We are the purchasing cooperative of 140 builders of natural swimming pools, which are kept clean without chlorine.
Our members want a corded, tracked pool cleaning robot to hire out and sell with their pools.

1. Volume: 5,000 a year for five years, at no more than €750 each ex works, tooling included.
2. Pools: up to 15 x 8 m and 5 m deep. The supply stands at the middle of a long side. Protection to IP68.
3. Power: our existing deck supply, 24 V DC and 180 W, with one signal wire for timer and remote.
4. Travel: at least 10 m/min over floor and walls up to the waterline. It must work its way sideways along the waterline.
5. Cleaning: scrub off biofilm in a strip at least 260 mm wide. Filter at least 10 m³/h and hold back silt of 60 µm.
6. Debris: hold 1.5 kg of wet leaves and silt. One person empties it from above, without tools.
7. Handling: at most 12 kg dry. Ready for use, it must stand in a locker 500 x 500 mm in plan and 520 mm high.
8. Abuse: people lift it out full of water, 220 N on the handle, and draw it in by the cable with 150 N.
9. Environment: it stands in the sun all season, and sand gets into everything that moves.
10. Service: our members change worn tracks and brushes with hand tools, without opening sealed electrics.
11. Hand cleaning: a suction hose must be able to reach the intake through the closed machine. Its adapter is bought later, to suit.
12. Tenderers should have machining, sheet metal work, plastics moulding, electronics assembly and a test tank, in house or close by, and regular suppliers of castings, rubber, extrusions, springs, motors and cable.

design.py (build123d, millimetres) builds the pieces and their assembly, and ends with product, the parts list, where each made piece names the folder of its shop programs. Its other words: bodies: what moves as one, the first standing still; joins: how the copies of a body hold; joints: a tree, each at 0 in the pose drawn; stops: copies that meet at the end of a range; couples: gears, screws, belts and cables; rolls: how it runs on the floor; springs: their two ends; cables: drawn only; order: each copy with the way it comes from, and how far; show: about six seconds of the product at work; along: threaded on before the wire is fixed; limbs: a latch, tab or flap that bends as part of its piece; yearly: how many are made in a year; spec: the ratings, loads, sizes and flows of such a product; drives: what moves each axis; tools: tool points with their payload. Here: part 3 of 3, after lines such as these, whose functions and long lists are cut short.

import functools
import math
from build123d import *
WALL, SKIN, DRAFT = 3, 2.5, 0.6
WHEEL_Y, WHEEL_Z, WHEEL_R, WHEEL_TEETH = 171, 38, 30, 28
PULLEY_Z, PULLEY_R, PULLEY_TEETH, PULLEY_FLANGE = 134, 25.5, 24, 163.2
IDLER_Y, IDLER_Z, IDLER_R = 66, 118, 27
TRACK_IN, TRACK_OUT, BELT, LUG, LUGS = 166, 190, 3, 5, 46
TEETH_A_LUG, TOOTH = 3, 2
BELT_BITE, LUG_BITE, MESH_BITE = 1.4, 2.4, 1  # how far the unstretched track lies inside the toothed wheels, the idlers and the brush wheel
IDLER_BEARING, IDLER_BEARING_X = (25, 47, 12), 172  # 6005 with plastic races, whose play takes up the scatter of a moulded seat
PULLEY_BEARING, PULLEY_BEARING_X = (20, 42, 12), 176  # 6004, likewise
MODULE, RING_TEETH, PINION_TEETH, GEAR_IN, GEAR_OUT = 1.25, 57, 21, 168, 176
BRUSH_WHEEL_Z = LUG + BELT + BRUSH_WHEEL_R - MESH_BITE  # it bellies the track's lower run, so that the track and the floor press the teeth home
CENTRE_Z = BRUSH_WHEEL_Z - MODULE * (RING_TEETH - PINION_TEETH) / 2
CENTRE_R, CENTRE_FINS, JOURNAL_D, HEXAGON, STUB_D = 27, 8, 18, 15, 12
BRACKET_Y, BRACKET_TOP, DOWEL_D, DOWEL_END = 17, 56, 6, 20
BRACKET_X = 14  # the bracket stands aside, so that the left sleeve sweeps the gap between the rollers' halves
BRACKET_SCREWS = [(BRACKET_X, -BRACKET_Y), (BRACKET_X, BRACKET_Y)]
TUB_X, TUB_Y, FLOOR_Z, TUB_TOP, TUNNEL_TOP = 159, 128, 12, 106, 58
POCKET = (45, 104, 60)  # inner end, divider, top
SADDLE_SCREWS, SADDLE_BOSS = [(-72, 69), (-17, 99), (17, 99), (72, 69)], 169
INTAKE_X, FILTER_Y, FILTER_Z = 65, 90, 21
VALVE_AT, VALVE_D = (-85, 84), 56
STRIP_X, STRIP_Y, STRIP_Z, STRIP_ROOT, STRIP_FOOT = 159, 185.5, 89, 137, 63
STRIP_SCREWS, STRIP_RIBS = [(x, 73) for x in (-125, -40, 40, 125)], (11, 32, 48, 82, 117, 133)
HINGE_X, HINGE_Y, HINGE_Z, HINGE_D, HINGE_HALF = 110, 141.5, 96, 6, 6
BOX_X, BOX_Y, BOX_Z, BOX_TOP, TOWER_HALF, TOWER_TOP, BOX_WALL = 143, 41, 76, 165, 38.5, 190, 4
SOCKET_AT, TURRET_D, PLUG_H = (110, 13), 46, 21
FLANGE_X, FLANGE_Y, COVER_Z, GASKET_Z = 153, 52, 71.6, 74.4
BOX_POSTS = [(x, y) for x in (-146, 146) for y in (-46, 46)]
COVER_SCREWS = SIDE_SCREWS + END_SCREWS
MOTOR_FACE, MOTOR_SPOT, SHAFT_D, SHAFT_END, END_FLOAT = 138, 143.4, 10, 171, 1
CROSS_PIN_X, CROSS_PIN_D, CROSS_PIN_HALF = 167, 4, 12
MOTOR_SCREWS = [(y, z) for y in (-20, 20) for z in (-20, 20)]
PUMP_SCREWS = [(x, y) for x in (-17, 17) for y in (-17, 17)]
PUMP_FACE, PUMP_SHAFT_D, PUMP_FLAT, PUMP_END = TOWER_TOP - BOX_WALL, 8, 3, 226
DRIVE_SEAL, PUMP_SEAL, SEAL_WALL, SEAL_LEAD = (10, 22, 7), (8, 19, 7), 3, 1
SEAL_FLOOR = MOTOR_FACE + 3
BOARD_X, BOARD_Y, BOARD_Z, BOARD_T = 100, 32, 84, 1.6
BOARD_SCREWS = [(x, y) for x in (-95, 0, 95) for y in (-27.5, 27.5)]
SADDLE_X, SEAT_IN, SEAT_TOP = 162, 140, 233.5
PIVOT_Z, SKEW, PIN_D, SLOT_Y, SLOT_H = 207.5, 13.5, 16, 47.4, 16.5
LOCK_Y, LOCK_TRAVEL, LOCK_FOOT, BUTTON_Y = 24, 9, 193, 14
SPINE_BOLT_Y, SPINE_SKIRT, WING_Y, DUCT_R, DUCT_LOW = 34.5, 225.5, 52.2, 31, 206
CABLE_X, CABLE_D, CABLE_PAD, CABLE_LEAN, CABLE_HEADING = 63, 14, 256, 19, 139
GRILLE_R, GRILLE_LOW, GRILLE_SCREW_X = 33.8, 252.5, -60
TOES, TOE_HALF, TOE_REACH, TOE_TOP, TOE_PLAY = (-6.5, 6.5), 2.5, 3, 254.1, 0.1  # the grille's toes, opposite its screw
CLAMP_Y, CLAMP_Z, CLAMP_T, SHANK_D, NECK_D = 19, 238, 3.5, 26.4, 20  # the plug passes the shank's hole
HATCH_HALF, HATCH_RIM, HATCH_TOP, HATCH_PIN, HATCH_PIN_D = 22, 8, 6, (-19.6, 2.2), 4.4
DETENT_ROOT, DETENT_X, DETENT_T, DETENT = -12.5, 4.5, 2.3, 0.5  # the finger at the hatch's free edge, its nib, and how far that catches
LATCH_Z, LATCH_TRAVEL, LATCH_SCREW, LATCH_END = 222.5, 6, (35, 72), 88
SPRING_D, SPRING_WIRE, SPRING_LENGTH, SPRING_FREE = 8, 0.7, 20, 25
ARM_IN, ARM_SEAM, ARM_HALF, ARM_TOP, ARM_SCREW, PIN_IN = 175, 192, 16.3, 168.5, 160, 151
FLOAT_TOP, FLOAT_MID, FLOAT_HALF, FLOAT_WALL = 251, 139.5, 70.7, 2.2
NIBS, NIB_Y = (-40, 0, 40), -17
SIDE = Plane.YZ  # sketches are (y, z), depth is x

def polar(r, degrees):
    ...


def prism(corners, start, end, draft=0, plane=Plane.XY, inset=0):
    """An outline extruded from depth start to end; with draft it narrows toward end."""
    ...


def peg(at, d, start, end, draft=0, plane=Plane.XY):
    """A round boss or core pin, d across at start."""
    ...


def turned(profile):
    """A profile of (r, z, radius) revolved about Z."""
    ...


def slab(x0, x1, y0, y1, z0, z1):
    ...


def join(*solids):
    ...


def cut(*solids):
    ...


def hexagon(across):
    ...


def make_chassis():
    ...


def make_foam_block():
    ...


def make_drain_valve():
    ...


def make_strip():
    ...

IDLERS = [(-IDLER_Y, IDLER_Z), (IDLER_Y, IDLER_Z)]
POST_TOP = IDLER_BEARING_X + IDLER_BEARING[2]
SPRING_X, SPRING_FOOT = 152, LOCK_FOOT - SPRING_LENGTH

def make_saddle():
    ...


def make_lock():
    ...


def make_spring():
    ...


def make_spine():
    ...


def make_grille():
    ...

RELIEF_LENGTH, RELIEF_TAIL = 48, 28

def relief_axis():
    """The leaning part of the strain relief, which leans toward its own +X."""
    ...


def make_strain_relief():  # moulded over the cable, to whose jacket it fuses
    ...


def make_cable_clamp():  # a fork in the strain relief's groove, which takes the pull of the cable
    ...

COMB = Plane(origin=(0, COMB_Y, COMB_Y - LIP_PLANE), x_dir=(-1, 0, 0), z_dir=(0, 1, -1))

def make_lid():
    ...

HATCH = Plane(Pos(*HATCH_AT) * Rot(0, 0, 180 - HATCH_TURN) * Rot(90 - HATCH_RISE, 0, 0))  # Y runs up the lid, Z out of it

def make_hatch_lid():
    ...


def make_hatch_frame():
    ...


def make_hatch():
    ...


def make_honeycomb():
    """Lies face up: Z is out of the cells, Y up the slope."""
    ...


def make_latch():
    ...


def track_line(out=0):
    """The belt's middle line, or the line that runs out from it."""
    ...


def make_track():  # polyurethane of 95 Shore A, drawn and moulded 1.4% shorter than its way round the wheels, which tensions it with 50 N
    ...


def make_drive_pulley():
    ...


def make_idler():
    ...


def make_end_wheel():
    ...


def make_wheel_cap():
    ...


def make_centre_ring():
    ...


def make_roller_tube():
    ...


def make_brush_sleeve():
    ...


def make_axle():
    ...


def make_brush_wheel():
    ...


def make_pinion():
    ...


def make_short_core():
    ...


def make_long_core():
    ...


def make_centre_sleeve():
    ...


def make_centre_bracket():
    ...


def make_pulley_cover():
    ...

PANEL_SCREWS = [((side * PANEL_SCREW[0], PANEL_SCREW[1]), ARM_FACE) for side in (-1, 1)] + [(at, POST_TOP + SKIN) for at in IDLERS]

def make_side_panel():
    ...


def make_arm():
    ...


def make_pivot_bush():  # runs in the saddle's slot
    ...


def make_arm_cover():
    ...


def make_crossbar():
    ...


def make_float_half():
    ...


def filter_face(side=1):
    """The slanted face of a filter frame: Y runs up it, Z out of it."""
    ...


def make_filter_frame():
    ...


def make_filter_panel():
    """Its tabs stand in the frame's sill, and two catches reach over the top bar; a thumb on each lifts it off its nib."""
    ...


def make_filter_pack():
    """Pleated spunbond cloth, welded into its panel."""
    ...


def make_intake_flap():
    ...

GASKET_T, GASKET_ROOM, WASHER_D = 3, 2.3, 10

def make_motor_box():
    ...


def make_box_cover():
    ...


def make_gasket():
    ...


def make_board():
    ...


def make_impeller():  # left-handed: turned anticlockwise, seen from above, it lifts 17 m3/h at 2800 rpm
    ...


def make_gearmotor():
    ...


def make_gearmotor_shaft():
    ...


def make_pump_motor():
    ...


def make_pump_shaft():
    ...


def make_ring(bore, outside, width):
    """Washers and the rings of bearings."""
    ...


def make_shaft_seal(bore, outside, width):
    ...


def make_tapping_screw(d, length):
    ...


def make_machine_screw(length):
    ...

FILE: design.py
def make_nut(d, across, height):
    with BuildPart() as nut:
        join(prism(hexagon(across), 0, height))
        cut(peg((0, 0), d, 0, height))
    return nut.part


def make_lock_nut():
    with BuildPart() as nut:
        join(make_nut(4, 7, 3.2), turned([(2, 3.2), (3.3, 3.2), (2.8, 5), (2, 5)]))
    return nut.part


def make_dowel(d, length):
    with BuildPart() as dowel:
        join(turned([(0, 0), (0.4 * d, 0), (d / 2, 0.1 * d), (d / 2, length - 0.1 * d), (0.4 * d, length), (0, length)]))
    return dowel.part


def make_spring_pin(d, length):
    """As fitted: its slit has closed from 4.5 across."""
    with BuildPart() as pin:
        join(make_dowel(d + 0.02, length))
        cut(peg((0, 0), 0.6 * d, 0, length), slab(0, d, -0.1, 0.1, 0, length))
    return pin.part


def make_socket():
    with BuildPart() as socket:
        join(turned([(0, -12), (10, -12), (10, 1.2), (13.6, 1.2), (13.6, 0), (15, 0), (15, 12), (9, 12), (9, 2), (0, 2)]))
        cut(slab(0, 10.7, -1.6, 1.6, 4, 12))  # keyway
    return socket.part


def make_plug():
    with BuildPart() as plug:
        join(turned([(0, 2), (9, 2), (9, 12), (13, 12), (13, 18, 2), (6, 18), (5, PLUG_H), (0, PLUG_H)]), slab(0, 10.5, -1.5, 1.5, 4.5, 12))
    return plug.part


def make_desiccant():
    with BuildPart() as sachet:
        Box(22, 56, 12, align=(Align.CENTER, Align.CENTER, Align.MIN))
        fillet(sachet.edges(), 4)
    return sachet.part


def make_swivel_housing():
    with BuildPart() as housing:
        join(turned([(0, 0), (9, 0), (15, 8), (15, 18), (14, 18), (14, 92, 4), (9.1, 92), (9.1, 70), (0, 70)]))
    return housing.part


def make_swivel_spindle():
    with BuildPart() as spindle:
        join(turned([(0, 70.1), (9, 70.1), (9, 118, 2), (6, 118), (5, 128), (0, 128)]))
    return spindle.part


# ---------------------------------------------------------------- places

def seat(point, way):
    """A screw's place: its head stands along way from point."""
    return Plane(origin=point, z_dir=way).location


def axle_at(y, z, turn=0):
    """A wheel's place on the right side: its Z is the robot's X, and its angle 0 points down."""
    return Pos(0, y, z) * Rot(0, 90, 0) * Rot(0, 0, turn)


def twice(places):
    """Those places, then the same on the other side or at the other end."""
    return [half * place for half in (Location(), Rot(0, 0, 180)) for place in places]


HERE = [Location()]
HANDLE = Pos(0, 0, PIVOT_Z) * Rot(0, 0, SKEW)
TOOTH_PITCH = sum(edge.length for edge in track_line()) / (LUGS * TEETH_A_LUG)
WHEEL_PHASE = math.degrees((BELT_BITE - WHEEL_Y) % TOOTH_PITCH / (WHEEL_R + BELT / 2))
ROLLERS = twice([axle_at(side * WHEEL_Y, WHEEL_Z, side * WHEEL_PHASE) for side in (-1, 1)])  # right front, right rear, left rear, left front
SLEEVES = twice([axle_at(side * WHEEL_Y, WHEEL_Z) for side in (-1, 1)])
IDLER_PLACES = twice([axle_at(*at) for at in IDLERS])
PULLEYS, CENTRES = twice([axle_at(0, PULLEY_Z)]), twice([axle_at(0, CENTRE_Z)])
CORE_PLACES = [Pos(BRACKET_X, 0, 0) * place for place in CENTRES]  # the short core on the right, the long one on the left
FILTERS = twice([Pos(0, FILTER_Y, FILTER_Z)])
FILTER_PANELS = [place * filter_face(side).location for place in FILTERS for side in (-1, 1)]
FLAPS_AT = [place * Pos(INTAKE_X, 0, SKIN + 0.1) for place in FILTERS]
RELIEF = Pos(CABLE_X, 0, CABLE_PAD) * Rot(0, 0, CABLE_HEADING)
SWIVEL = seat((-440, 300, 15), (0, -1, 0))
OUT, UP, DOWN = (1, 0, 0), (0, 0, 1), (0, 0, -1)
MOTOR_WASHERS = twice([seat((MOTOR_SPOT, y, PULLEY_Z + z), OUT) for y, z in MOTOR_SCREWS]) + [seat((*at, TOWER_TOP), UP) for at in PUMP_SCREWS]
LATCH_WASHERS = twice([seat((side * LATCH_SCREW[0], LATCH_SCREW[1], LATCH_Z - 0.3), DOWN) for side in (-1, 1)])
SPINE_BOLTS = twice([seat((SEAT_IN, y, PIVOT_Z), OUT) for y in (-SPINE_BOLT_Y, SPINE_BOLT_Y)])


def copies(piece, places):
    return [place * piece for place in places]


if __name__ == "__main__":
    screw_42, screw_35 = make_tapping_screw(4.2, 16), make_tapping_screw(3.5, 13)
    assembly = Compound(children=[
        Location() * make_chassis(),  # Chassis-1
        *copies(make_foam_block(), twice([Location(), Pos(0, 0, FLOOR_Z + POCKET[2]) * Rot(180, 0, 0)])),  # Foam block
        *copies(make_drain_valve(), twice([Pos(*VALVE_AT, FLOOR_Z)])),  # Drain valve
        *copies(make_strip(), twice(HERE)),  # Strip
        *copies(screw_35, twice([seat((x, STRIP_ROOT + SKIN, z), (0, 1, 0)) for x, z in STRIP_SCREWS])),  # Strip screw
        *copies(make_saddle(), twice(HERE)),  # Saddle
        *copies(make_tapping_screw(4.2, 13), twice([seat((SADDLE_BOSS + SKIN, *at), OUT) for at in SADDLE_SCREWS])),  # Saddle screw
        *copies(make_lock(), twice(HERE)),  # Lock
        *copies(make_spring(), twice([Pos(SPRING_X, 0, SPRING_FOOT)]) + twice([seat((0, LATCH_END, LATCH_Z + 1.35), (0, 1, 0))])),  # Spring
        Location() * make_spine(),  # Spine-1
        *copies(make_machine_screw(12), [place * Pos(0, 0, SKIN) for place in SPINE_BOLTS]),  # Spine bolt
        *copies(make_lock_nut(), [place * Pos(0, 0, 0.15 - WALL) * Rot(180, 0, 0) for place in SPINE_BOLTS]),  # Spine nut
        Location() * make_grille(),  # Grille-1
        seat((GRILLE_SCREW_X, 0, 250), UP) * screw_35,  # Grille screw-1
        RELIEF * make_strain_relief(),  # Strain relief-1
        Pos(CABLE_X, 0, CLAMP_Z) * make_cable_clamp(),  # Cable clamp-1
        *copies(screw_35, [seat((CABLE_X, y, CLAMP_Z - CLAMP_T), DOWN) for y in (-CLAMP_Y, CLAMP_Y)]),  # Clamp screw
        Location() * make_hatch_lid(),  # Hatch lid-1
        Rot(0, 0, 180) * make_lid(),  # Lid-1
        HATCH.location * make_hatch_frame(),  # Hatch frame-1
        HATCH.location * make_hatch(),  # Hatch-1
        *copies(make_honeycomb(), twice([COMB.location])),  # Honeycomb
        *copies(make_latch(), twice(HERE)),  # Latch
        *copies(make_ring(4.3, 12, 1), LATCH_WASHERS),  # Latch washer
        *copies(screw_35, [place * Pos(0, 0, 1) for place in LATCH_WASHERS]),  # Latch screw
        *copies(make_track(), twice([SIDE.offset(TRACK_IN).location])),  # Track
        *copies(make_drive_pulley(), PULLEYS),  # Drive pulley
        *copies(make_ring(PULLEY_BEARING[0], 27, PULLEY_BEARING[2]), [place * Pos(0, 0, PULLEY_BEARING_X) for place in PULLEYS]),  # Pulley bearing inner
        *copies(make_ring(27.1, *PULLEY_BEARING[1:]), [place * Pos(0, 0, PULLEY_BEARING_X) for place in PULLEYS]),  # Pulley bearing outer
        *copies(make_idler(), IDLER_PLACES),  # Idler

        *copies(make_ring(IDLER_BEARING[0], 32, IDLER_BEARING[2]), [place * Pos(0, 0, IDLER_BEARING_X) for place in IDLER_PLACES]),  # Idler bearing inner
        *copies(make_ring(32.1, *IDLER_BEARING[1:]), [place * Pos(0, 0, IDLER_BEARING_X) for place in IDLER_PLACES]),  # Idler bearing outer
        *copies(make_end_wheel(), ROLLERS),  # End wheel
        *copies(make_wheel_cap(), ROLLERS),  # Wheel cap
        *copies(make_roller_tube(), ROLLERS),  # Roller tube
        *copies(make_centre_ring(), ROLLERS),  # Centre ring
        *copies(make_brush_sleeve(), SLEEVES),  # Brush sleeve
        *copies(make_axle(), twice([axle_at(WHEEL_Y, WHEEL_Z)])),  # Axle
        *copies(make_brush_wheel(), twice([axle_at(0, BRUSH_WHEEL_Z)])),  # Brush wheel
        *copies(make_pinion(), CENTRES),  # Pinion
        CORE_PLACES[0] * make_short_core(),  # Short core-1
        CORE_PLACES[1] * make_long_core(),  # Long core-1
        *copies(make_centre_sleeve(), [place * Rot(0, 0, 180 / CENTRE_FINS) for place in CORE_PLACES]),  # Centre sleeve
        Pos(BRACKET_X, 0, 0) * make_centre_bracket(),  # Centre bracket-1
        seat((BRACKET_X - DOWEL_END, 0, CENTRE_Z), OUT) * make_dowel(DOWEL_D, 2 * DOWEL_END),  # Dowel-1
        *copies(screw_35, [seat((*at, BRACKET_TOP - WALL), DOWN) for at in BRACKET_SCREWS]),  # Bracket screw
        *copies(make_pulley_cover(), twice(HERE)),  # Pulley cover
        *copies(make_side_panel(), twice(HERE)),  # Side panel
        *copies(screw_42, twice([seat((foot + SKIN, *at), OUT) for at, foot in PANEL_SCREWS])),  # Panel screw
        HANDLE * make_crossbar(),  # Crossbar-1
        *copies(make_arm(), [HANDLE * half for half in twice(HERE)]),  # Arm
        *copies(make_pivot_bush(), [HANDLE * half for half in twice(HERE)]),  # Pivot bush
        *copies(make_arm_cover(), [HANDLE * half for half in twice(HERE)]),  # Arm cover
        *copies(make_float_half(), [HANDLE * pod * half for pod in twice([Pos(FLOAT_MID, 0, 0)]) for half in twice(HERE)]),  # Float half
        *copies(screw_42, [HANDLE * place for place in twice([seat((ARM_SEAM + WALL, 0, z), OUT) for z in (0, ARM_SCREW)])]),  # Arm screw
        *copies(make_filter_frame(), FILTERS),  # Filter frame
        *copies(make_filter_panel(), FILTER_PANELS),  # Filter panel
        *copies(make_filter_pack(), FILTER_PANELS),  # Filter pack
        *copies(make_intake_flap(), FLAPS_AT),  # Intake flap
        Location() * make_motor_box(),  # Motor box-1
        Location() * make_box_cover(),  # Box cover-1
        Pos(0, 0, GASKET_Z) * make_gasket(),  # Gasket-1
        *copies(make_tapping_screw(3.5, 16), [seat((*at, COVER_Z), DOWN) for at in COVER_SCREWS]),  # Cover screw
        *copies(make_tapping_screw(4.2, 19), [seat((*at, BOX_Z + 4), UP) for at in BOX_POSTS]),  # Box screw
        Pos(0, 0, BOARD_Z) * make_board(),  # Board-1
        *copies(make_tapping_screw(2.9, 9.5), [seat((*at, BOARD_Z + BOARD_T), UP) for at in BOARD_SCREWS]),  # Board screw
        Pos(-122, 0, GASKET_Z) * make_desiccant(),  # Desiccant-1
        *copies(make_gearmotor(), [place * Pos(0, 0, MOTOR_FACE) for place in PULLEYS]),  # Gearmotor
        *copies(make_gearmotor_shaft(), [place * Pos(0, 0, MOTOR_FACE) for place in PULLEYS]),  # Gearmotor shaft
        *copies(make_spring_pin(CROSS_PIN_D, 2 * CROSS_PIN_HALF), twice([seat((CROSS_PIN_X, 0, PULLEY_Z - CROSS_PIN_HALF), UP)])),  # Cross pin
        *copies(make_shaft_seal(*DRIVE_SEAL), [place * Pos(0, 0, SEAL_FLOOR) for place in PULLEYS]),  # Drive seal
        Pos(0, 0, PUMP_FACE) * make_pump_motor(),  # Pump motor-1
        Pos(0, 0, PUMP_FACE) * make_pump_shaft(),  # Pump shaft-1
        Pos(0, 0, TOWER_TOP) * make_shaft_seal(*PUMP_SEAL),  # Pump seal-1
        *copies(make_ring(4.1, WASHER_D, 1), MOTOR_WASHERS),  # Sealing washer
        *copies(make_machine_screw(12), [place * Pos(0, 0, 1) for place in MOTOR_WASHERS]),  # Motor screw
        Location() * make_impeller(),  # Impeller-1
        Pos(0, 0, PUMP_END + 3) * make_machine_screw(12),  # Impeller screw-1
        Pos(*SOCKET_AT, TOWER_TOP) * make_socket(),  # Socket-1
        Pos(*SOCKET_AT, TOWER_TOP) * make_ring(20.2, 26, 1.5),  # Socket seal-1
        Pos(*SOCKET_AT, PUMP_FACE - 5) * make_nut(20, 26, 5),  # Socket nut-1
        Pos(*SOCKET_AT, TOWER_TOP) * make_plug(),  # Plug-1
        SWIVEL * make_swivel_housing(),  # Swivel housing-1
        SWIVEL * make_swivel_spindle(),  # Swivel spindle-1
    ])

BLACK, GREEN, WHITE, STEEL = "#1b1d22 plastic", "#c3e35c plastic", "#f1f2f0 plastic", "stainless steel"
MOULDED = {
    ("ABS", BLACK): ["Chassis"],
    ("ASA", BLACK): ["Saddle", "Spine", "Grille", "Strip", "Side panel", "Crossbar", "Arm", "Arm cover", "Hatch frame", "Hatch"],
    ("ASA", GREEN): ["Lid", "Hatch lid", "Honeycomb", "Pulley cover", "Float half"],
    ("acetal (POM)", BLACK): ["Lock", "Latch", "Pivot bush"],
    ("acetal (POM)", WHITE): ["Drive pulley", "Idler", "End wheel", "Wheel cap", "Centre ring", "Brush wheel", "Pinion", "Centre bracket"],  # run in water, in which nylon would swell and seize
    ("PVC", WHITE): ["Roller tube", "Short core", "Long core"],
    ("PP", WHITE): ["Filter frame", "Filter panel"],
    ("PBT-GF30", BLACK): ["Motor box", "Box cover"],
    ("PA6-GF30", "#e9dfb4 plastic"): ["Impeller", "Cable clamp"],
    ("TPU", "#c6cacd rubber"): ["Track"],
    ("rubber EPDM", "#3b444c rubber"): ["Brush sleeve", "Centre sleeve"],
    ("rubber EPDM", "black rubber"): ["Drain valve", "Intake flap"],
    ("TPE", "black rubber"): ["Strain relief"],
    ("foam", "white foam"): ["Foam block"],  # expanded polystyrene
}
OTHER = {("rubber NBR", "black rubber"): ["Gasket"], ("stainless steel 316", STEEL): ["Axle"], ("stainless steel 304", STEEL): ["Spring"], ("FR4", "green"): ["Board"]}
SCREWS = {
    "TAPPING 4.2x13": ["Saddle screw"], "TAPPING 4.2x16": ["Panel screw", "Arm screw"], "TAPPING 4.2x19": ["Box screw"], "TAPPING 3.5x16": ["Cover screw"], "TAPPING 2.9x9.5": ["Board screw"],
    "TAPPING 3.5x13": ["Strip screw", "Grille screw", "Clamp screw", "Latch screw", "Bracket screw"],
    "ISO7045 M4x12": ["Spine bolt", "Motor screw", "Impeller screw"],  # those in motors and shaft with a locking patch
    "ISO10511 M4": ["Spine nut"], "ISO2338 6x40": ["Dowel"],
}
GEARMOTOR, PUMP_MOTOR = "brushless gear motor 24 V 20 W, 46:1, 70 rpm, with Hall sensors", "brushless pump motor 24 V 90 W, 2800 rpm, with Hall sensors"
CONNECTOR, SWIVEL_UNIT = "sealed round keyed supply plug and socket IP68, 3 poles, 24 V 16 A, M20 x 1.5", "cable swivel with slip ring IP68, 3 poles, 30 V 15 A"


def bought(name, material, finish, grams, **more):
    return {"bought": name, "material": material, "finish": finish, "grams": grams, **more}


def tapped(spots, start, end, d=4, pitch=0.7, male=False):
    return [{"male": male, "d": d, "pitch": pitch, "from": [*at, start], "to": [*at, end]} for at in spots]


def named(piece, *numbers):
    return [f"{piece}-{n}" for n in numbers]


def each(piece, count, k=0):
    """The k-th set of count copies."""
    return named(piece, *range(k * count + 1, (k + 1) * count + 1))


def put(names, way, travel, **more):
    return {"put": [names] if isinstance(names, str) else names, "from": list(way), "travel": travel, **more}


def group(name, first, *steps):
    return {"group": name, "steps": [{"put": [first] if isinstance(first, str) else first}, *steps]}


def hinge(name, at, axis=OUT, **more):
    return {"name": name, "type": "hinge", "on": "frame", "moves": name, "at": list(at), "axis": list(axis), **more}


def way_of(place, way):
    return list(Vector(*way).transform(Matrix(Location((0, 0, 0), place.orientation).wrapped.Transformation())))


def spot_of(place, point):
    return list((place * Pos(*point)).position)


SIDES = [(1, "right", 1), (2, "left", -1)]  # copy, name, sign of x
ENDS = [(1, "rear", 1), (2, "front", -1)]  # copy, name, sign of y
CORNERS = [(1, "right front", 1, -1), (2, "right rear", 1, 1), (3, "left rear", -1, 1), (4, "left front", -1, -1)]
LIDS = {1: "Hatch lid-1", 2: "Lid-1"}
CORES = {1: "Short core-1", 2: "Long core-1"}
LID_RANGE, HATCH_RANGE, HANDLE_RANGE = 40, 103, 91.5  # the lid then lies on the strip, the hatch on its frame, the handle on a lid
DETENT_RANGE = 3.2
FLAP_ROOT, FLAP_RANGE = NIB_Y + 4, 60  # the stream bends the flap open beside its nibs
HANDLE_AXIS = way_of(HANDLE, OUT)


def bodies():
    moving = {"impeller": ["Impeller-1", "Impeller screw-1", "Pump shaft-1"], "swivel": ["Swivel spindle-1"], "hatch": ["Hatch-1"], "handle setting": each("Pivot bush", 2),
              "handle": ["Crossbar-1", *each("Arm", 2), *each("Arm cover", 2), *each("Float half", 4), *each("Arm screw", 4)]}
    for n, side, _ in SIDES:
        moving[f"{side} track"] = [f"Drive pulley-{n}", f"Gearmotor shaft-{n}", f"Cross pin-{n}", f"Pulley bearing outer-{n}"]
        moving[f"{side} brush wheel"] = [f"Brush wheel-{n}"]
        moving[f"{side} centre brush"] = [f"Pinion-{n}", CORES[n], f"Centre sleeve-{n}"]
        moving[f"{side} lock"] = [f"Lock-{n}"]
    for n, end, _ in ENDS:
        moving[f"{end} lid"] = [LIDS[n], f"Honeycomb-{n}", f"Spring-{n + 2}", *each("Latch washer", 2, n - 1), *each("Latch screw", 2, n - 1)]
        moving[f"{end} latch"] = [f"Latch-{n}"]
    for n, corner, _, _ in CORNERS:
        moving[f"{corner} idler"] = [f"Idler-{n}", f"Idler bearing outer-{n}"]
        moving[f"{corner} roller"] = [f"{piece}-{n}" for piece in ("End wheel", "Wheel cap", "Roller tube", "Centre ring", "Brush sleeve")]
    moving["rear lid"].append("Hatch frame-1")
    return {"frame": ["Chassis-1"], **moving}


def joins():
    pairs = [["Dowel-1", "Centre bracket-1", "press"], ["Pump seal-1", "Motor box-1", "press"], ["Desiccant-1", "Box cover-1", "rests"], ["Hatch frame-1", "Hatch lid-1", "weld"]]
    for n in (1, 2):
        pairs += [[f"Drive seal-{n}", "Motor box-1", "press"], [f"Cross pin-{n}", f"Gearmotor shaft-{n}", "press"], [f"Drain valve-{n}", "Chassis-1", "snap"], [f"Honeycomb-{n}", LIDS[n], "weld"],
                  [f"Pulley bearing outer-{n}", f"Drive pulley-{n}", "snap"], [f"Centre sleeve-{n}", CORES[n], "press"], [f"Float half-{2 * n - 1}", f"Float half-{2 * n}", "weld"],
                  [f"Filter frame-{n}", "Chassis-1", "rests"], [f"Intake flap-{n}", f"Filter frame-{n}", "snap"]]
    for n in (1, 2, 3, 4):
        pairs += [[f"Idler bearing outer-{n}", f"Idler-{n}", "snap"], [f"Wheel cap-{n}", f"End wheel-{n}", "snap"], [f"End wheel-{n}", f"Roller tube-{n}", "snap"],
                  [f"Centre ring-{n}", f"Roller tube-{n}", "snap"], [f"Brush sleeve-{n}", f"Roller tube-{n}", "press"], [f"Foam block-{n}", "Chassis-1", "press"],
                  [f"Filter panel-{n}", f"Filter frame-{(n + 1) // 2}", "snap"], [f"Filter pack-{n}", f"Filter panel-{n}", "weld"]]
    return pairs


def joints():
    tree = [hinge("impeller", (0, 0, PUMP_FACE), UP), hinge("swivel", spot_of(SWIVEL, (0, 0, 80)), way_of(SWIVEL, UP)),
            # the pins slide along the saddles' slots, which turns the handle about the middle
            hinge("handle setting", (0, 0, PIVOT_Z), DOWN, range=[0, 2 * SKEW], after={f"{side} lock": LOCK_TRAVEL for _, side, _ in SIDES}, holds_by=["Lock-1", "Pivot bush-1"]),
            hinge("handle", (0, 0, PIVOT_Z), HANDLE_AXIS, on="handle setting", range=[-HANDLE_RANGE, HANDLE_RANGE], holds_by="load")]  # the floats raise it
    for _, side, x in SIDES:
        tree += [hinge(f"{side} track", (x * CROSS_PIN_X, 0, PULLEY_Z)), hinge(f"{side} brush wheel", (x * TRACK_OUT, 0, BRUSH_WHEEL_Z)), hinge(f"{side} centre brush", (x * TUB_X, 0, CENTRE_Z)),
                 {**hinge(f"{side} lock", (x * SPRING_X, 0, PIVOT_Z), DOWN, range=[0, LOCK_TRAVEL]), "type": "slide"}]
    for _, end, y in ENDS:
        tree += [hinge(f"{end} lid", (0, y * HINGE_Y, HINGE_Z), (-y, 0, 0), range=[0, LID_RANGE], after={f"{end} latch": LATCH_TRAVEL}, holds_by="hand"),
                 {**hinge(f"{end} latch", (0, y * LATCH_SCREW[1], LATCH_Z), (0, y, 0), range=[0, LATCH_TRAVEL]), "type": "slide", "on": f"{end} lid"}]
    for _, corner, x, y in CORNERS:
        tree += [hinge(f"{corner} idler", (x * POST_TOP, y * IDLER_Y, IDLER_Z)), hinge(f"{corner} roller", (x * TRACK_IN, y * WHEEL_Y, WHEEL_Z))]
    return tree + [hinge("hatch", spot_of(HATCH.location, (0, *HATCH_PIN)), HATCH.x_dir, on="rear lid", range=[0, HATCH_RANGE], after={"hatch detent": DETENT_RANGE}, holds_by=["Hatch-1", "Hatch frame-1"])]


def couples():
    def belt(follows, wheel, x, **more):
        n, side, _ = SIDES[x < 0]
        return {"follows": follows, "drive": f"{side} track", "between": [wheel, f"Drive pulley-{n}"], "belt": f"Track-{n}", **more}

    return ([belt(f"{corner} roller", f"End wheel-{n}", x) for n, corner, x, _ in CORNERS] + [belt(f"{corner} idler", f"Idler-{n}", x, crossed=True) for n, corner, x, _ in CORNERS]
            + [belt(f"{side} brush wheel", f"Brush wheel-{n}", x) for n, side, x in SIDES]
            + [{"follows": f"{side} centre brush", "drive": f"{side} brush wheel", "ratio": RING_TEETH / PINION_TEETH, "between": [f"Pinion-{n}", f"Brush wheel-{n}"]} for n, side, _ in SIDES])


def order():
    # each seal goes in after its motor, on a fitting sleeve over the shaft
    unit = [put("Socket seal-1", UP, 10), put("Socket-1", UP, 25), put("Socket nut-1", DOWN, 120)]
    for n, _, x in SIDES:
        unit += [{"put": [f"Gearmotor-{n}", f"Gearmotor shaft-{n}"], "path": [[-38 * x, 0, 0], [0, 0, -110]]},
                 put(each("Sealing washer", 4, n - 1), (x, 0, 0), 20), put(each("Motor screw", 4, n - 1), (x, 0, 0), 25), put(f"Drive seal-{n}", (x, 0, 0), 40)]
    unit += [put(["Pump motor-1", "Pump shaft-1"], DOWN, 160), put(each("Sealing washer", 4, 2), UP, 20), put(each("Motor screw", 4, 2), UP, 25), put("Pump seal-1", UP, 45),
             group("cover", "Box cover-1", put("Board-1", UP, 20), put(each("Board screw", 6), UP, 20), put("Desiccant-1", UP, 20), put("Gasket-1", UP, 20)),
             put("@cover", DOWN, 40), put(each("Cover screw", len(COVER_SCREWS)), DOWN, 25), put("Impeller-1", UP, 30), put("Impeller screw-1", UP, 20)]
    centre = [put("Dowel-1", OUT, 30)]
    for n, _, x in SIDES:
        centre += [group(f"core {n}", CORES[n], put(f"Centre sleeve-{n}", (-x, 0, 0), 135)), put(f"@core {n}", (x, 0, 0), 25)]
    steps = [{"put": ["Chassis-1"]}, put(each("Drain valve", 2), DOWN, 15), group("centre brush", "Centre bracket-1", *centre), put("@centre brush", DOWN, 60), put(each("Bracket screw", 2), DOWN, 60),
             group("motor unit", "Motor box-1", *unit), put("@motor unit", UP, 160), put(each("Box screw", 4), UP, 140)]
    for n, _, x in SIDES:
        out = (x, 0, 0)
        steps += [put(f"Pinion-{n}", out, 70), put(each("Foam block", 2, n - 1), out, 50),
                  group(f"saddle {n}", f"Saddle-{n}", put(f"Spring-{n}", (-x, 0, 0), 30), put(f"Lock-{n}", (-x, 0, 0), 30)), put(f"@saddle {n}", out, 70), put(each("Saddle screw", 4, n - 1), out, 40)]
    steps += [group("spine", "Spine-1", put(each("Spine nut", 4), DOWN, 50), put("Strain relief-1", UP, 35), {"put": ["Cable clamp-1"], "path": [[26, 0, 0], [0, 0, -80]]}, put(each("Clamp screw", 2), DOWN, 80),
                    {"put": ["Grille-1"], "turn": {"at": [GRILLE_R, 0, 257], "axis": [0, 1, 0], "angle": 8}, "path": [[-TOE_REACH - 0.5, 0, 0], [0, 0, 20]]}, put("Grille screw-1", UP, 20)),
              put("Plug-1", UP, 60), put("@spine", UP, 100), *(put(each("Spine bolt", 2, n - 1), (x, 0, 0), 40) for n, _, x in SIDES)]
    for n, _, y in ENDS:
        end = (0, y, 0)
        filter_steps = [{"put": [f"Intake flap-{n}"], "path": [[0, 0, 10], [0, 60, 0]]}]
        for k in (2 * n - 1, 2 * n):
            normal = way_of(FILTER_PANELS[k - 1], UP)
            filter_steps += [group(f"panel {k}", f"Filter panel-{k}", put(f"Filter pack-{k}", [-v for v in normal], 20)),
                             {"put": [f"@panel {k}"], "turn": {"at": spot_of(FILTER_PANELS[k - 1], (0, 1.4, SKIN / 2)), "axis": way_of(FILTER_PANELS[k - 1], OUT), "angle": 2.5}, "path": [[0, 0, 8], [40 * v for v in normal]]}]
        hatch = [put("Hatch-1", HATCH.z_dir, 15), put("Hatch frame-1", HATCH.z_dir, 15)] if end[1] > 0 else []
        steps += [group(f"filter {n}", f"Filter frame-{n}", *filter_steps), put(f"@filter {n}", UP, 250),
                  group(f"lid {n}", LIDS[n], *hatch, put(f"Honeycomb-{n}", (0, y, -1), 30), put(f"Latch-{n}", DOWN, 170), put(f"Spring-{n + 2}", DOWN, 170),
                        put(each("Latch washer", 2, n - 1), DOWN, 160), put(each("Latch screw", 2, n - 1), DOWN, 160)),
                  {"put": [f"@lid {n}"], "path": [[0, 12 * y, 0], [0, 0, 12], [0, 160 * y, 0]]},
                  {"put": [f"Strip-{n}"], "path": [[0, 0, -8], [0, 60 * y, 0]]}, put(each("Strip screw", len(STRIP_SCREWS), n - 1), end, 60)]
    for n, _, x, y in CORNERS:
        out, inward = (x, 0, 0), (-x, 0, 0)
        steps += [group(f"idler {n}", f"Idler-{n}", put([f"Idler bearing outer-{n}", f"Idler bearing inner-{n}"], out, 25)), put(f"@idler {n}", out, 40),
                  group(f"roller {n}", f"Roller tube-{n}", put(f"Brush sleeve-{n}", inward, 160), put(f"Centre ring-{n}", inward, 25), put(f"End wheel-{n}", out, 20), put(f"Wheel cap-{n}", out, 15)),
                  put(f"@roller {n}", (0, y, 0), 80)]
    steps.append(put(each("Axle", 2), OUT, 420))
    for n, _, x in SIDES:
        out = (x, 0, 0)
        steps += [put(f"Cross pin-{n}", UP, 40), group(f"pulley {n}", f"Drive pulley-{n}", put([f"Pulley bearing outer-{n}", f"Pulley bearing inner-{n}"], out, 20)), put(f"@pulley {n}", out, 50), put(f"Brush wheel-{n}", out, 40),
                  {"put": [f"Track-{n}"], "in_place": "wound"},  # a closed loop, stretched over the wheels
                  put(f"Pulley cover-{n}", out, 45), put(f"Side panel-{n}", out, 30), put(each("Panel screw", 4, n - 1), out, 40)]
    along = {n: [x * v for v in HANDLE_AXIS] for n, _, x in SIDES}
    steps += [put(f"{piece}-{n}", along[n], 80) for piece in ("Pivot bush", "Arm") for n in along] + [put("Crossbar-1", UP, 65)]
    for n in along:
        steps += [group(f"float {n}", f"Float half-{2 * n}", put(f"Float half-{2 * n - 1}", along[n], 10)), put(f"@float {n}", along[n], 140), put(f"Arm cover-{n}", along[n], 30), put(each("Arm screw", 2, n - 1), along[n], 35)]
    return steps + [put(["Swivel housing-1", "Swivel spindle-1"], UP, 40)]


# Board connectors as (x, y), and the top of each kind when mated; no two kinds fit each other
SUPPLY_PLUG, LOOP_Z = (82, 25), 107
PHASE_PLUGS = {"right": (82, -13), "left": (-82, -13), "pump": (30, -26)}
HALL_PLUGS = {"right": (84, 9), "left": (-84, 9), "pump": (0, 19)}
SUPPLY_TOP, PUMP_TOP, TRACK_TOP, HALL_TOP = (BOARD_Z + BOARD_T + height for height in (19.6, 16.5, 9.8, 8))


def cables():
    def run(d, finish, *stations):
        return {"d": d, "finish": finish, "through": [["frame", list(point), list(way)] for point, way in stations]}

    def plugged(at, top):
        """A lead enters its plug from above, and ends on the contacts."""
        return ((*at, top), DOWN), ((*at, BOARD_Z + BOARD_T + 5), DOWN)

    def outward(s, z, rise):
        u, v = polar(1, CABLE_HEADING)
        return (CABLE_X + s * u, s * v, z), (*polar(math.cos(math.radians(rise)), CABLE_HEADING), math.sin(math.radians(rise)))

    mouth, clamped = RELIEF * relief_axis().location, (CABLE_X, 0, CABLE_PAD - RELIEF_TAIL)
    floating = run(CABLE_D, "#1272c4 rubber", (clamped, UP), ((CABLE_X, 0, CABLE_PAD - 2), UP), (spot_of(mouth, (0, 0, 16)), way_of(mouth, UP)), (spot_of(mouth, (0, 0, RELIEF_LENGTH)), way_of(mouth, UP)),
                   outward(30, 322, 42), outward(72, 343, 18), outward(134, 353, 0), outward(255, 333, -18), outward(413, 267, -25), ((-365, 365, 165), (-0.55, 0.35, -0.75)), ((-430, 368, 45), (-0.25, -0.55, -0.8)), (spot_of(SWIVEL, (0, 0, 0)), way_of(SWIVEL, UP)))
    x, y = SOCKET_AT
    tail = run(8, "#1272c4 rubber", (clamped, DOWN), ((CABLE_X + 5, -24, 204), (0.3, -0.95, 0)), ((x - 16, -46, 196), OUT), ((x + 4, -35, 211), (0, 0.3, 1)), ((x + 1, y - 24, 235), (0, 1, 0)), ((x, y, TOWER_TOP + PLUG_H), DOWN))
    # inside the box each lead lies in a loop, so that the cover can be lowered and the plugs reached
    supply = run(4, "red plastic", ((x, y, TOWER_TOP - 12), DOWN), ((x - 5, 22, 157), (-0.5, 0.6, -0.6)), ((88, 31, 150), (-1, 0, 0)), ((58, 31, 150), (-1, 0, 0)), ((44, 31, 136), DOWN),
                 ((58, 30, 122), OUT), ((68, 29, 122), OUT), *plugged(SUPPLY_PLUG, SUPPLY_TOP))
    leads = [floating, tail, supply]
    for _, side, s in SIDES:
        for plug, top, d, finish, (root, far, near) in ((PHASE_PLUGS[side], TRACK_TOP, 4, "black plastic", (-14, -31, -7)), (HALL_PLUGS[side], HALL_TOP, 3, "grey plastic", (8, 24, 4))):
            leads.append(run(d, finish, ((s * 54, root, PULLEY_Z - math.sqrt(23 ** 2 - root ** 2)), (s * 0.6, root / 40, -0.7)), ((s * 108, far, LOOP_Z), (s, 0, 0)),
                             ((s * 120, (far + near) / 2, LOOP_Z), (0, near - far, 0)), ((s * 108, near, LOOP_Z), (-s, 0, 0)), ((plug[0] + s * 12, plug[1], LOOP_Z), (-s, 0, 0)), *plugged(plug, top)))
    # the pump's plug stands beside its motor, under open room
    leads.append(run(4, "black plastic", ((0, -20, PUMP_FACE - 74), (0.5, -0.6, -0.6)), ((14, -30, LOOP_Z), OUT), ((44, -33, LOOP_Z), OUT), ((62, -31, 122), UP), ((46, -29, 138), (-1, 0, 0)),
                     ((*PHASE_PLUGS["pump"], 122), DOWN), *plugged(PHASE_PLUGS["pump"], PUMP_TOP)))
    leads.append(run(3, "grey plastic", ((20, 0, PUMP_FACE - 74), (1, 0, -0.4)), ((41, 15, 104), (0, 1, 0)), ((24, 32, 104), (-1, 0, 0)), ((-16, 32, 104), (-1, 0, 0)),
                     ((-28, 20, 104), (0, -1, 0)), ((-12, 10, 104), (1, 0.4, 0)), *plugged(HALL_PLUGS["pump"], HALL_TOP)))
    return leads


product = {
    "name": "Tracked pool cleaner",
    "yearly": 5000,
    "pieces": {
        **{name: {"folder": name.lower().replace(" ", "_"), "material": material, "finish": finish} for (material, finish), names in {**MOULDED, **OTHER}.items() for name in names},
        **{name: {"bought": size, "finish": STEEL, "material": "stainless steel 316"} for size, names in SCREWS.items() for name in names},
        "Gearmotor": bought(GEARMOTOR, "steel", "steel", 690, threads=tapped(MOTOR_SCREWS, 0, -8)),
        "Gearmotor shaft": bought(GEARMOTOR, "stainless steel 316", STEEL, 26),
        "Pump motor": bought(PUMP_MOTOR, "steel", "black paint", 950, threads=tapped(PUMP_SCREWS, 0, -10)),
        "Pump shaft": bought(PUMP_MOTOR, "stainless steel 316", STEEL, 17, threads=tapped([(0, 0)], PUMP_END - PUMP_FACE, PUMP_END - PUMP_FACE - 12)),
        "Drive seal": bought("twin-lip pressure shaft seal 10 x 22 x 7 for 1 bar, grease-packed, stainless spring", "rubber NBR", "black rubber", 3),
        "Pump seal": bought("twin-lip pressure shaft seal 8 x 19 x 7 for 1 bar at 3000 rpm, grease-packed, stainless spring", "rubber NBR", "black rubber", 2),
        "Sealing washer": bought("self-centring bonded sealing washer M4 x 10, captive on its screw", "stainless steel 316", STEEL, 0.5),
        "Cross pin": bought("slotted spring pin ISO 8752 4 x 24", "stainless steel 304", STEEL, 1.5),
        "Latch washer": bought("large washer ISO 7093 M4", "stainless steel 316", STEEL, 0.8),
        **{f"{wheel} bearing {ring}": bought(f"ball bearing {size} with acetal races and stainless balls", "acetal (POM)", WHITE, grams) for wheel, size, grams in (("Pulley", 6004, 9), ("Idler", 6005, 11)) for ring in ("inner", "outer")},
        "Filter pack": bought("pleated spunbond filter pack 254 x 170, 50 micron", "PP", "white fabric", 22),
        "Desiccant": bought("silica gel sachet 10 g", "card", "#c79a62 paper", 10),
        "Socket": bought(CONNECTOR, "PA6-GF30", BLACK, 18, threads=tapped([(0, 0)], 0, -12, 20, 1.5, True)),
        "Socket seal": bought("flat sealing ring M20, 26 x 1.5", "rubber NBR", "black rubber", 0.4),
        "Socket nut": bought("lock nut M20 x 1.5", "PA6-GF30", BLACK, 3, threads=tapped([(0, 0)], 0, 5, 20, 1.5)),
        "Plug": bought(CONNECTOR, "PA6-GF30", WHITE, 14),
        "Swivel housing": bought(SWIVEL_UNIT, "acetal (POM)", WHITE, 70),
        "Swivel spindle": bought(SWIVEL_UNIT, "acetal (POM)", WHITE, 30),
    },
    "bodies": bodies(),
    "joins": joins(),  # the filters rest in their cradles, and the shut lids hold them down
    "joints": joints(),
    "couples": couples(),
    "drives": [*({"joint": f"{side} track", "by": [f"Gearmotor-{n}", f"Gearmotor shaft-{n}"], "rated": 2.2, "peak": 4.4, "speed": 420} for n, side, _ in SIDES),
               {"joint": "impeller", "by": ["Pump motor-1", "Pump shaft-1"], "rated": 0.3, "peak": 0.45, "speed": 16800}],
    "tools": [{"on": "Filter frame-2", "at": [0, -FILTER_Y, 60], "payload_kg": 1.5}],
    "stops": [{"joint": "hatch", "at": HATCH_RANGE, "between": ["Hatch-1", "Hatch frame-1"]},
              *({"joint": "handle", "at": -y * HANDLE_RANGE, "between": ["Crossbar-1", LIDS[n]]} for n, _, y in ENDS),
              *({"joint": "handle setting", "at": at, "between": ["Pivot bush-1", "Saddle-1"]} for at in (0, 2 * SKEW)),
              *({"joint": f"{end} lid", "at": LID_RANGE, "between": [f"Honeycomb-{n}", f"Strip-{n}"]} for n, end, _ in ENDS),
              *({"joint": f"{end} latch", "at": at, "between": [f"Latch-{n}", LIDS[n]]} for n, end, _ in ENDS for at in (0, LATCH_TRAVEL)),
              *({"joint": f"{side} lock", "at": at, "between": [f"Lock-{n}", f"Saddle-{n}"]} for n, side, _ in SIDES for at in (0, LOCK_TRAVEL))],
    "limbs": [{"name": f"{end} flap", "of": f"Intake flap-{n}", "box": [[-60, FLAP_ROOT, -0.5], [60, 15, 2]], "at": spot_of(FLAPS_AT[n - 1], (0, FLAP_ROOT, 0)), "axis": [y, 0, 0], "range": [0, FLAP_RANGE]}
              for n, end, y in ENDS]
    + [{"name": "hatch detent", "of": "Hatch-1", "box": [[DETENT_ROOT, HATCH_HALF - DETENT_T - 0.8, 0], [DETENT_X + 3.5, HATCH_HALF + 1, 4.5]], "at": spot_of(HATCH.location, (DETENT_ROOT, HATCH_HALF - 0.3 - DETENT_T / 2, HATCH_PIN[1])),
        "axis": way_of(HATCH.location, DOWN), "range": [0, DETENT_RANGE]}],
    "springs": [*({"copy": f"Spring-{n}", "from": ["frame", [x * SPRING_X, 0, SPRING_FOOT]], "to": [f"{side} lock", [x * SPRING_X, 0, LOCK_FOOT]]} for n, side, x in SIDES),
                *({"copy": f"Spring-{n + 2}", "from": [f"{end} latch", [0, y * LATCH_END, LATCH_Z + 1.35]], "to": [f"{end} lid", [0, y * (LATCH_END + SPRING_LENGTH), LATCH_Z + 1.35]]} for n, end, y in ENDS)],
    "rolls": {"along": [0, -1, 0], "wheels": [[f"{corner} roller", f"Brush sleeve-{n}"] for n, corner, _, _ in CORNERS], "driven_by": "left front roller"},
    # +24 V, 7.5 A: from the deck supply (180 W, left out; its on/off button cuts all drives) by the floating cable (1.5 mm2), swivel (15 A), plug and socket (16 A) and red lead to J1 (13 A),
    # then fuse F1 (12 A) and thermal fuse F2, which opens if a fault heats the box. This path bears the sum of the motors' peaks, 11.4 A.
    # +12 V, 10 mA: from the board's regulator, for the gates of the pump's bridge. +3.3 V, 0.1 A: from the board's converter, for the processor, the gyroscope with tilt sensing, the thermistor and the Hall sensors.
    # Right and left gearmotor (1.1 A, 2.2 A peak) and pump motor (4.5 A, 7 A peak): one three-phase bridge each, with its own gate drive and overcurrent trip, by the black leads; Hall sensors by the grey leads.
    # The peaks are winding currents at start and stall, where the bridges chop; from each bridge's shunt and duty the processor holds the draw under 7.5 A, and eases the pump first.
    # The cable's third core carries the remote's and the timer's signal to the processor. There are no brakes.
    "cables": cables(),
    "order": order(),
    "show": [{"move": {"impeller": 720, "front flap": FLAP_RANGE, "rear flap": FLAP_RANGE}, "seconds": 0.4, "steady": True},
             {"move": {"left track": 420, "right track": 420, "impeller": 2880, "handle": -20}, "seconds": 1.8, "steady": True},
             {"move": {"left track": 0, "right track": 0, "impeller": 5040, "handle": 20, "swivel": 180}, "seconds": 1.8, "steady": True},
             {"move": {"handle": 0, "front flap": 0, "rear flap": 0, "front latch": LATCH_TRAVEL, "rear latch": LATCH_TRAVEL, "right lock": LOCK_TRAVEL, "left lock": LOCK_TRAVEL}, "seconds": 0.5},
             {"move": {"front lid": LID_RANGE, "rear lid": LID_RANGE, "handle setting": 2 * SKEW}, "seconds": 1.2},
             {"move": {"front lid": 0, "rear lid": 0, "handle setting": 0}, "seconds": 1},
             {"move": {"front latch": 0, "rear latch": 0, "right lock": 0, "left lock": 0}, "seconds": 0.3}],
    # Flooded, it displaces 10 litres and sinks with about 5 N; its centre of buoyancy lies 40 mm above its centre of mass.
    "spec": {"grams": 10500, "volts": 24, "watts": 180, "ip": 68,
             "loads": [{"on": "Crossbar-1", "newtons": 220, "way": [0, 0, 1], "at": [0, 0, PIVOT_Z + ARM_TOP]},  # lifted out full of water
                       {"on": "Cable clamp-1", "newtons": 150, "way": [0, 0, 1], "at": [CABLE_X + SHANK_D / 2, 0, CLAMP_Z - CLAMP_T]},  # drawn in by the cable
                       {"in": "Motor box-1", "bar": 0.5}]},  # 5 m deep
}
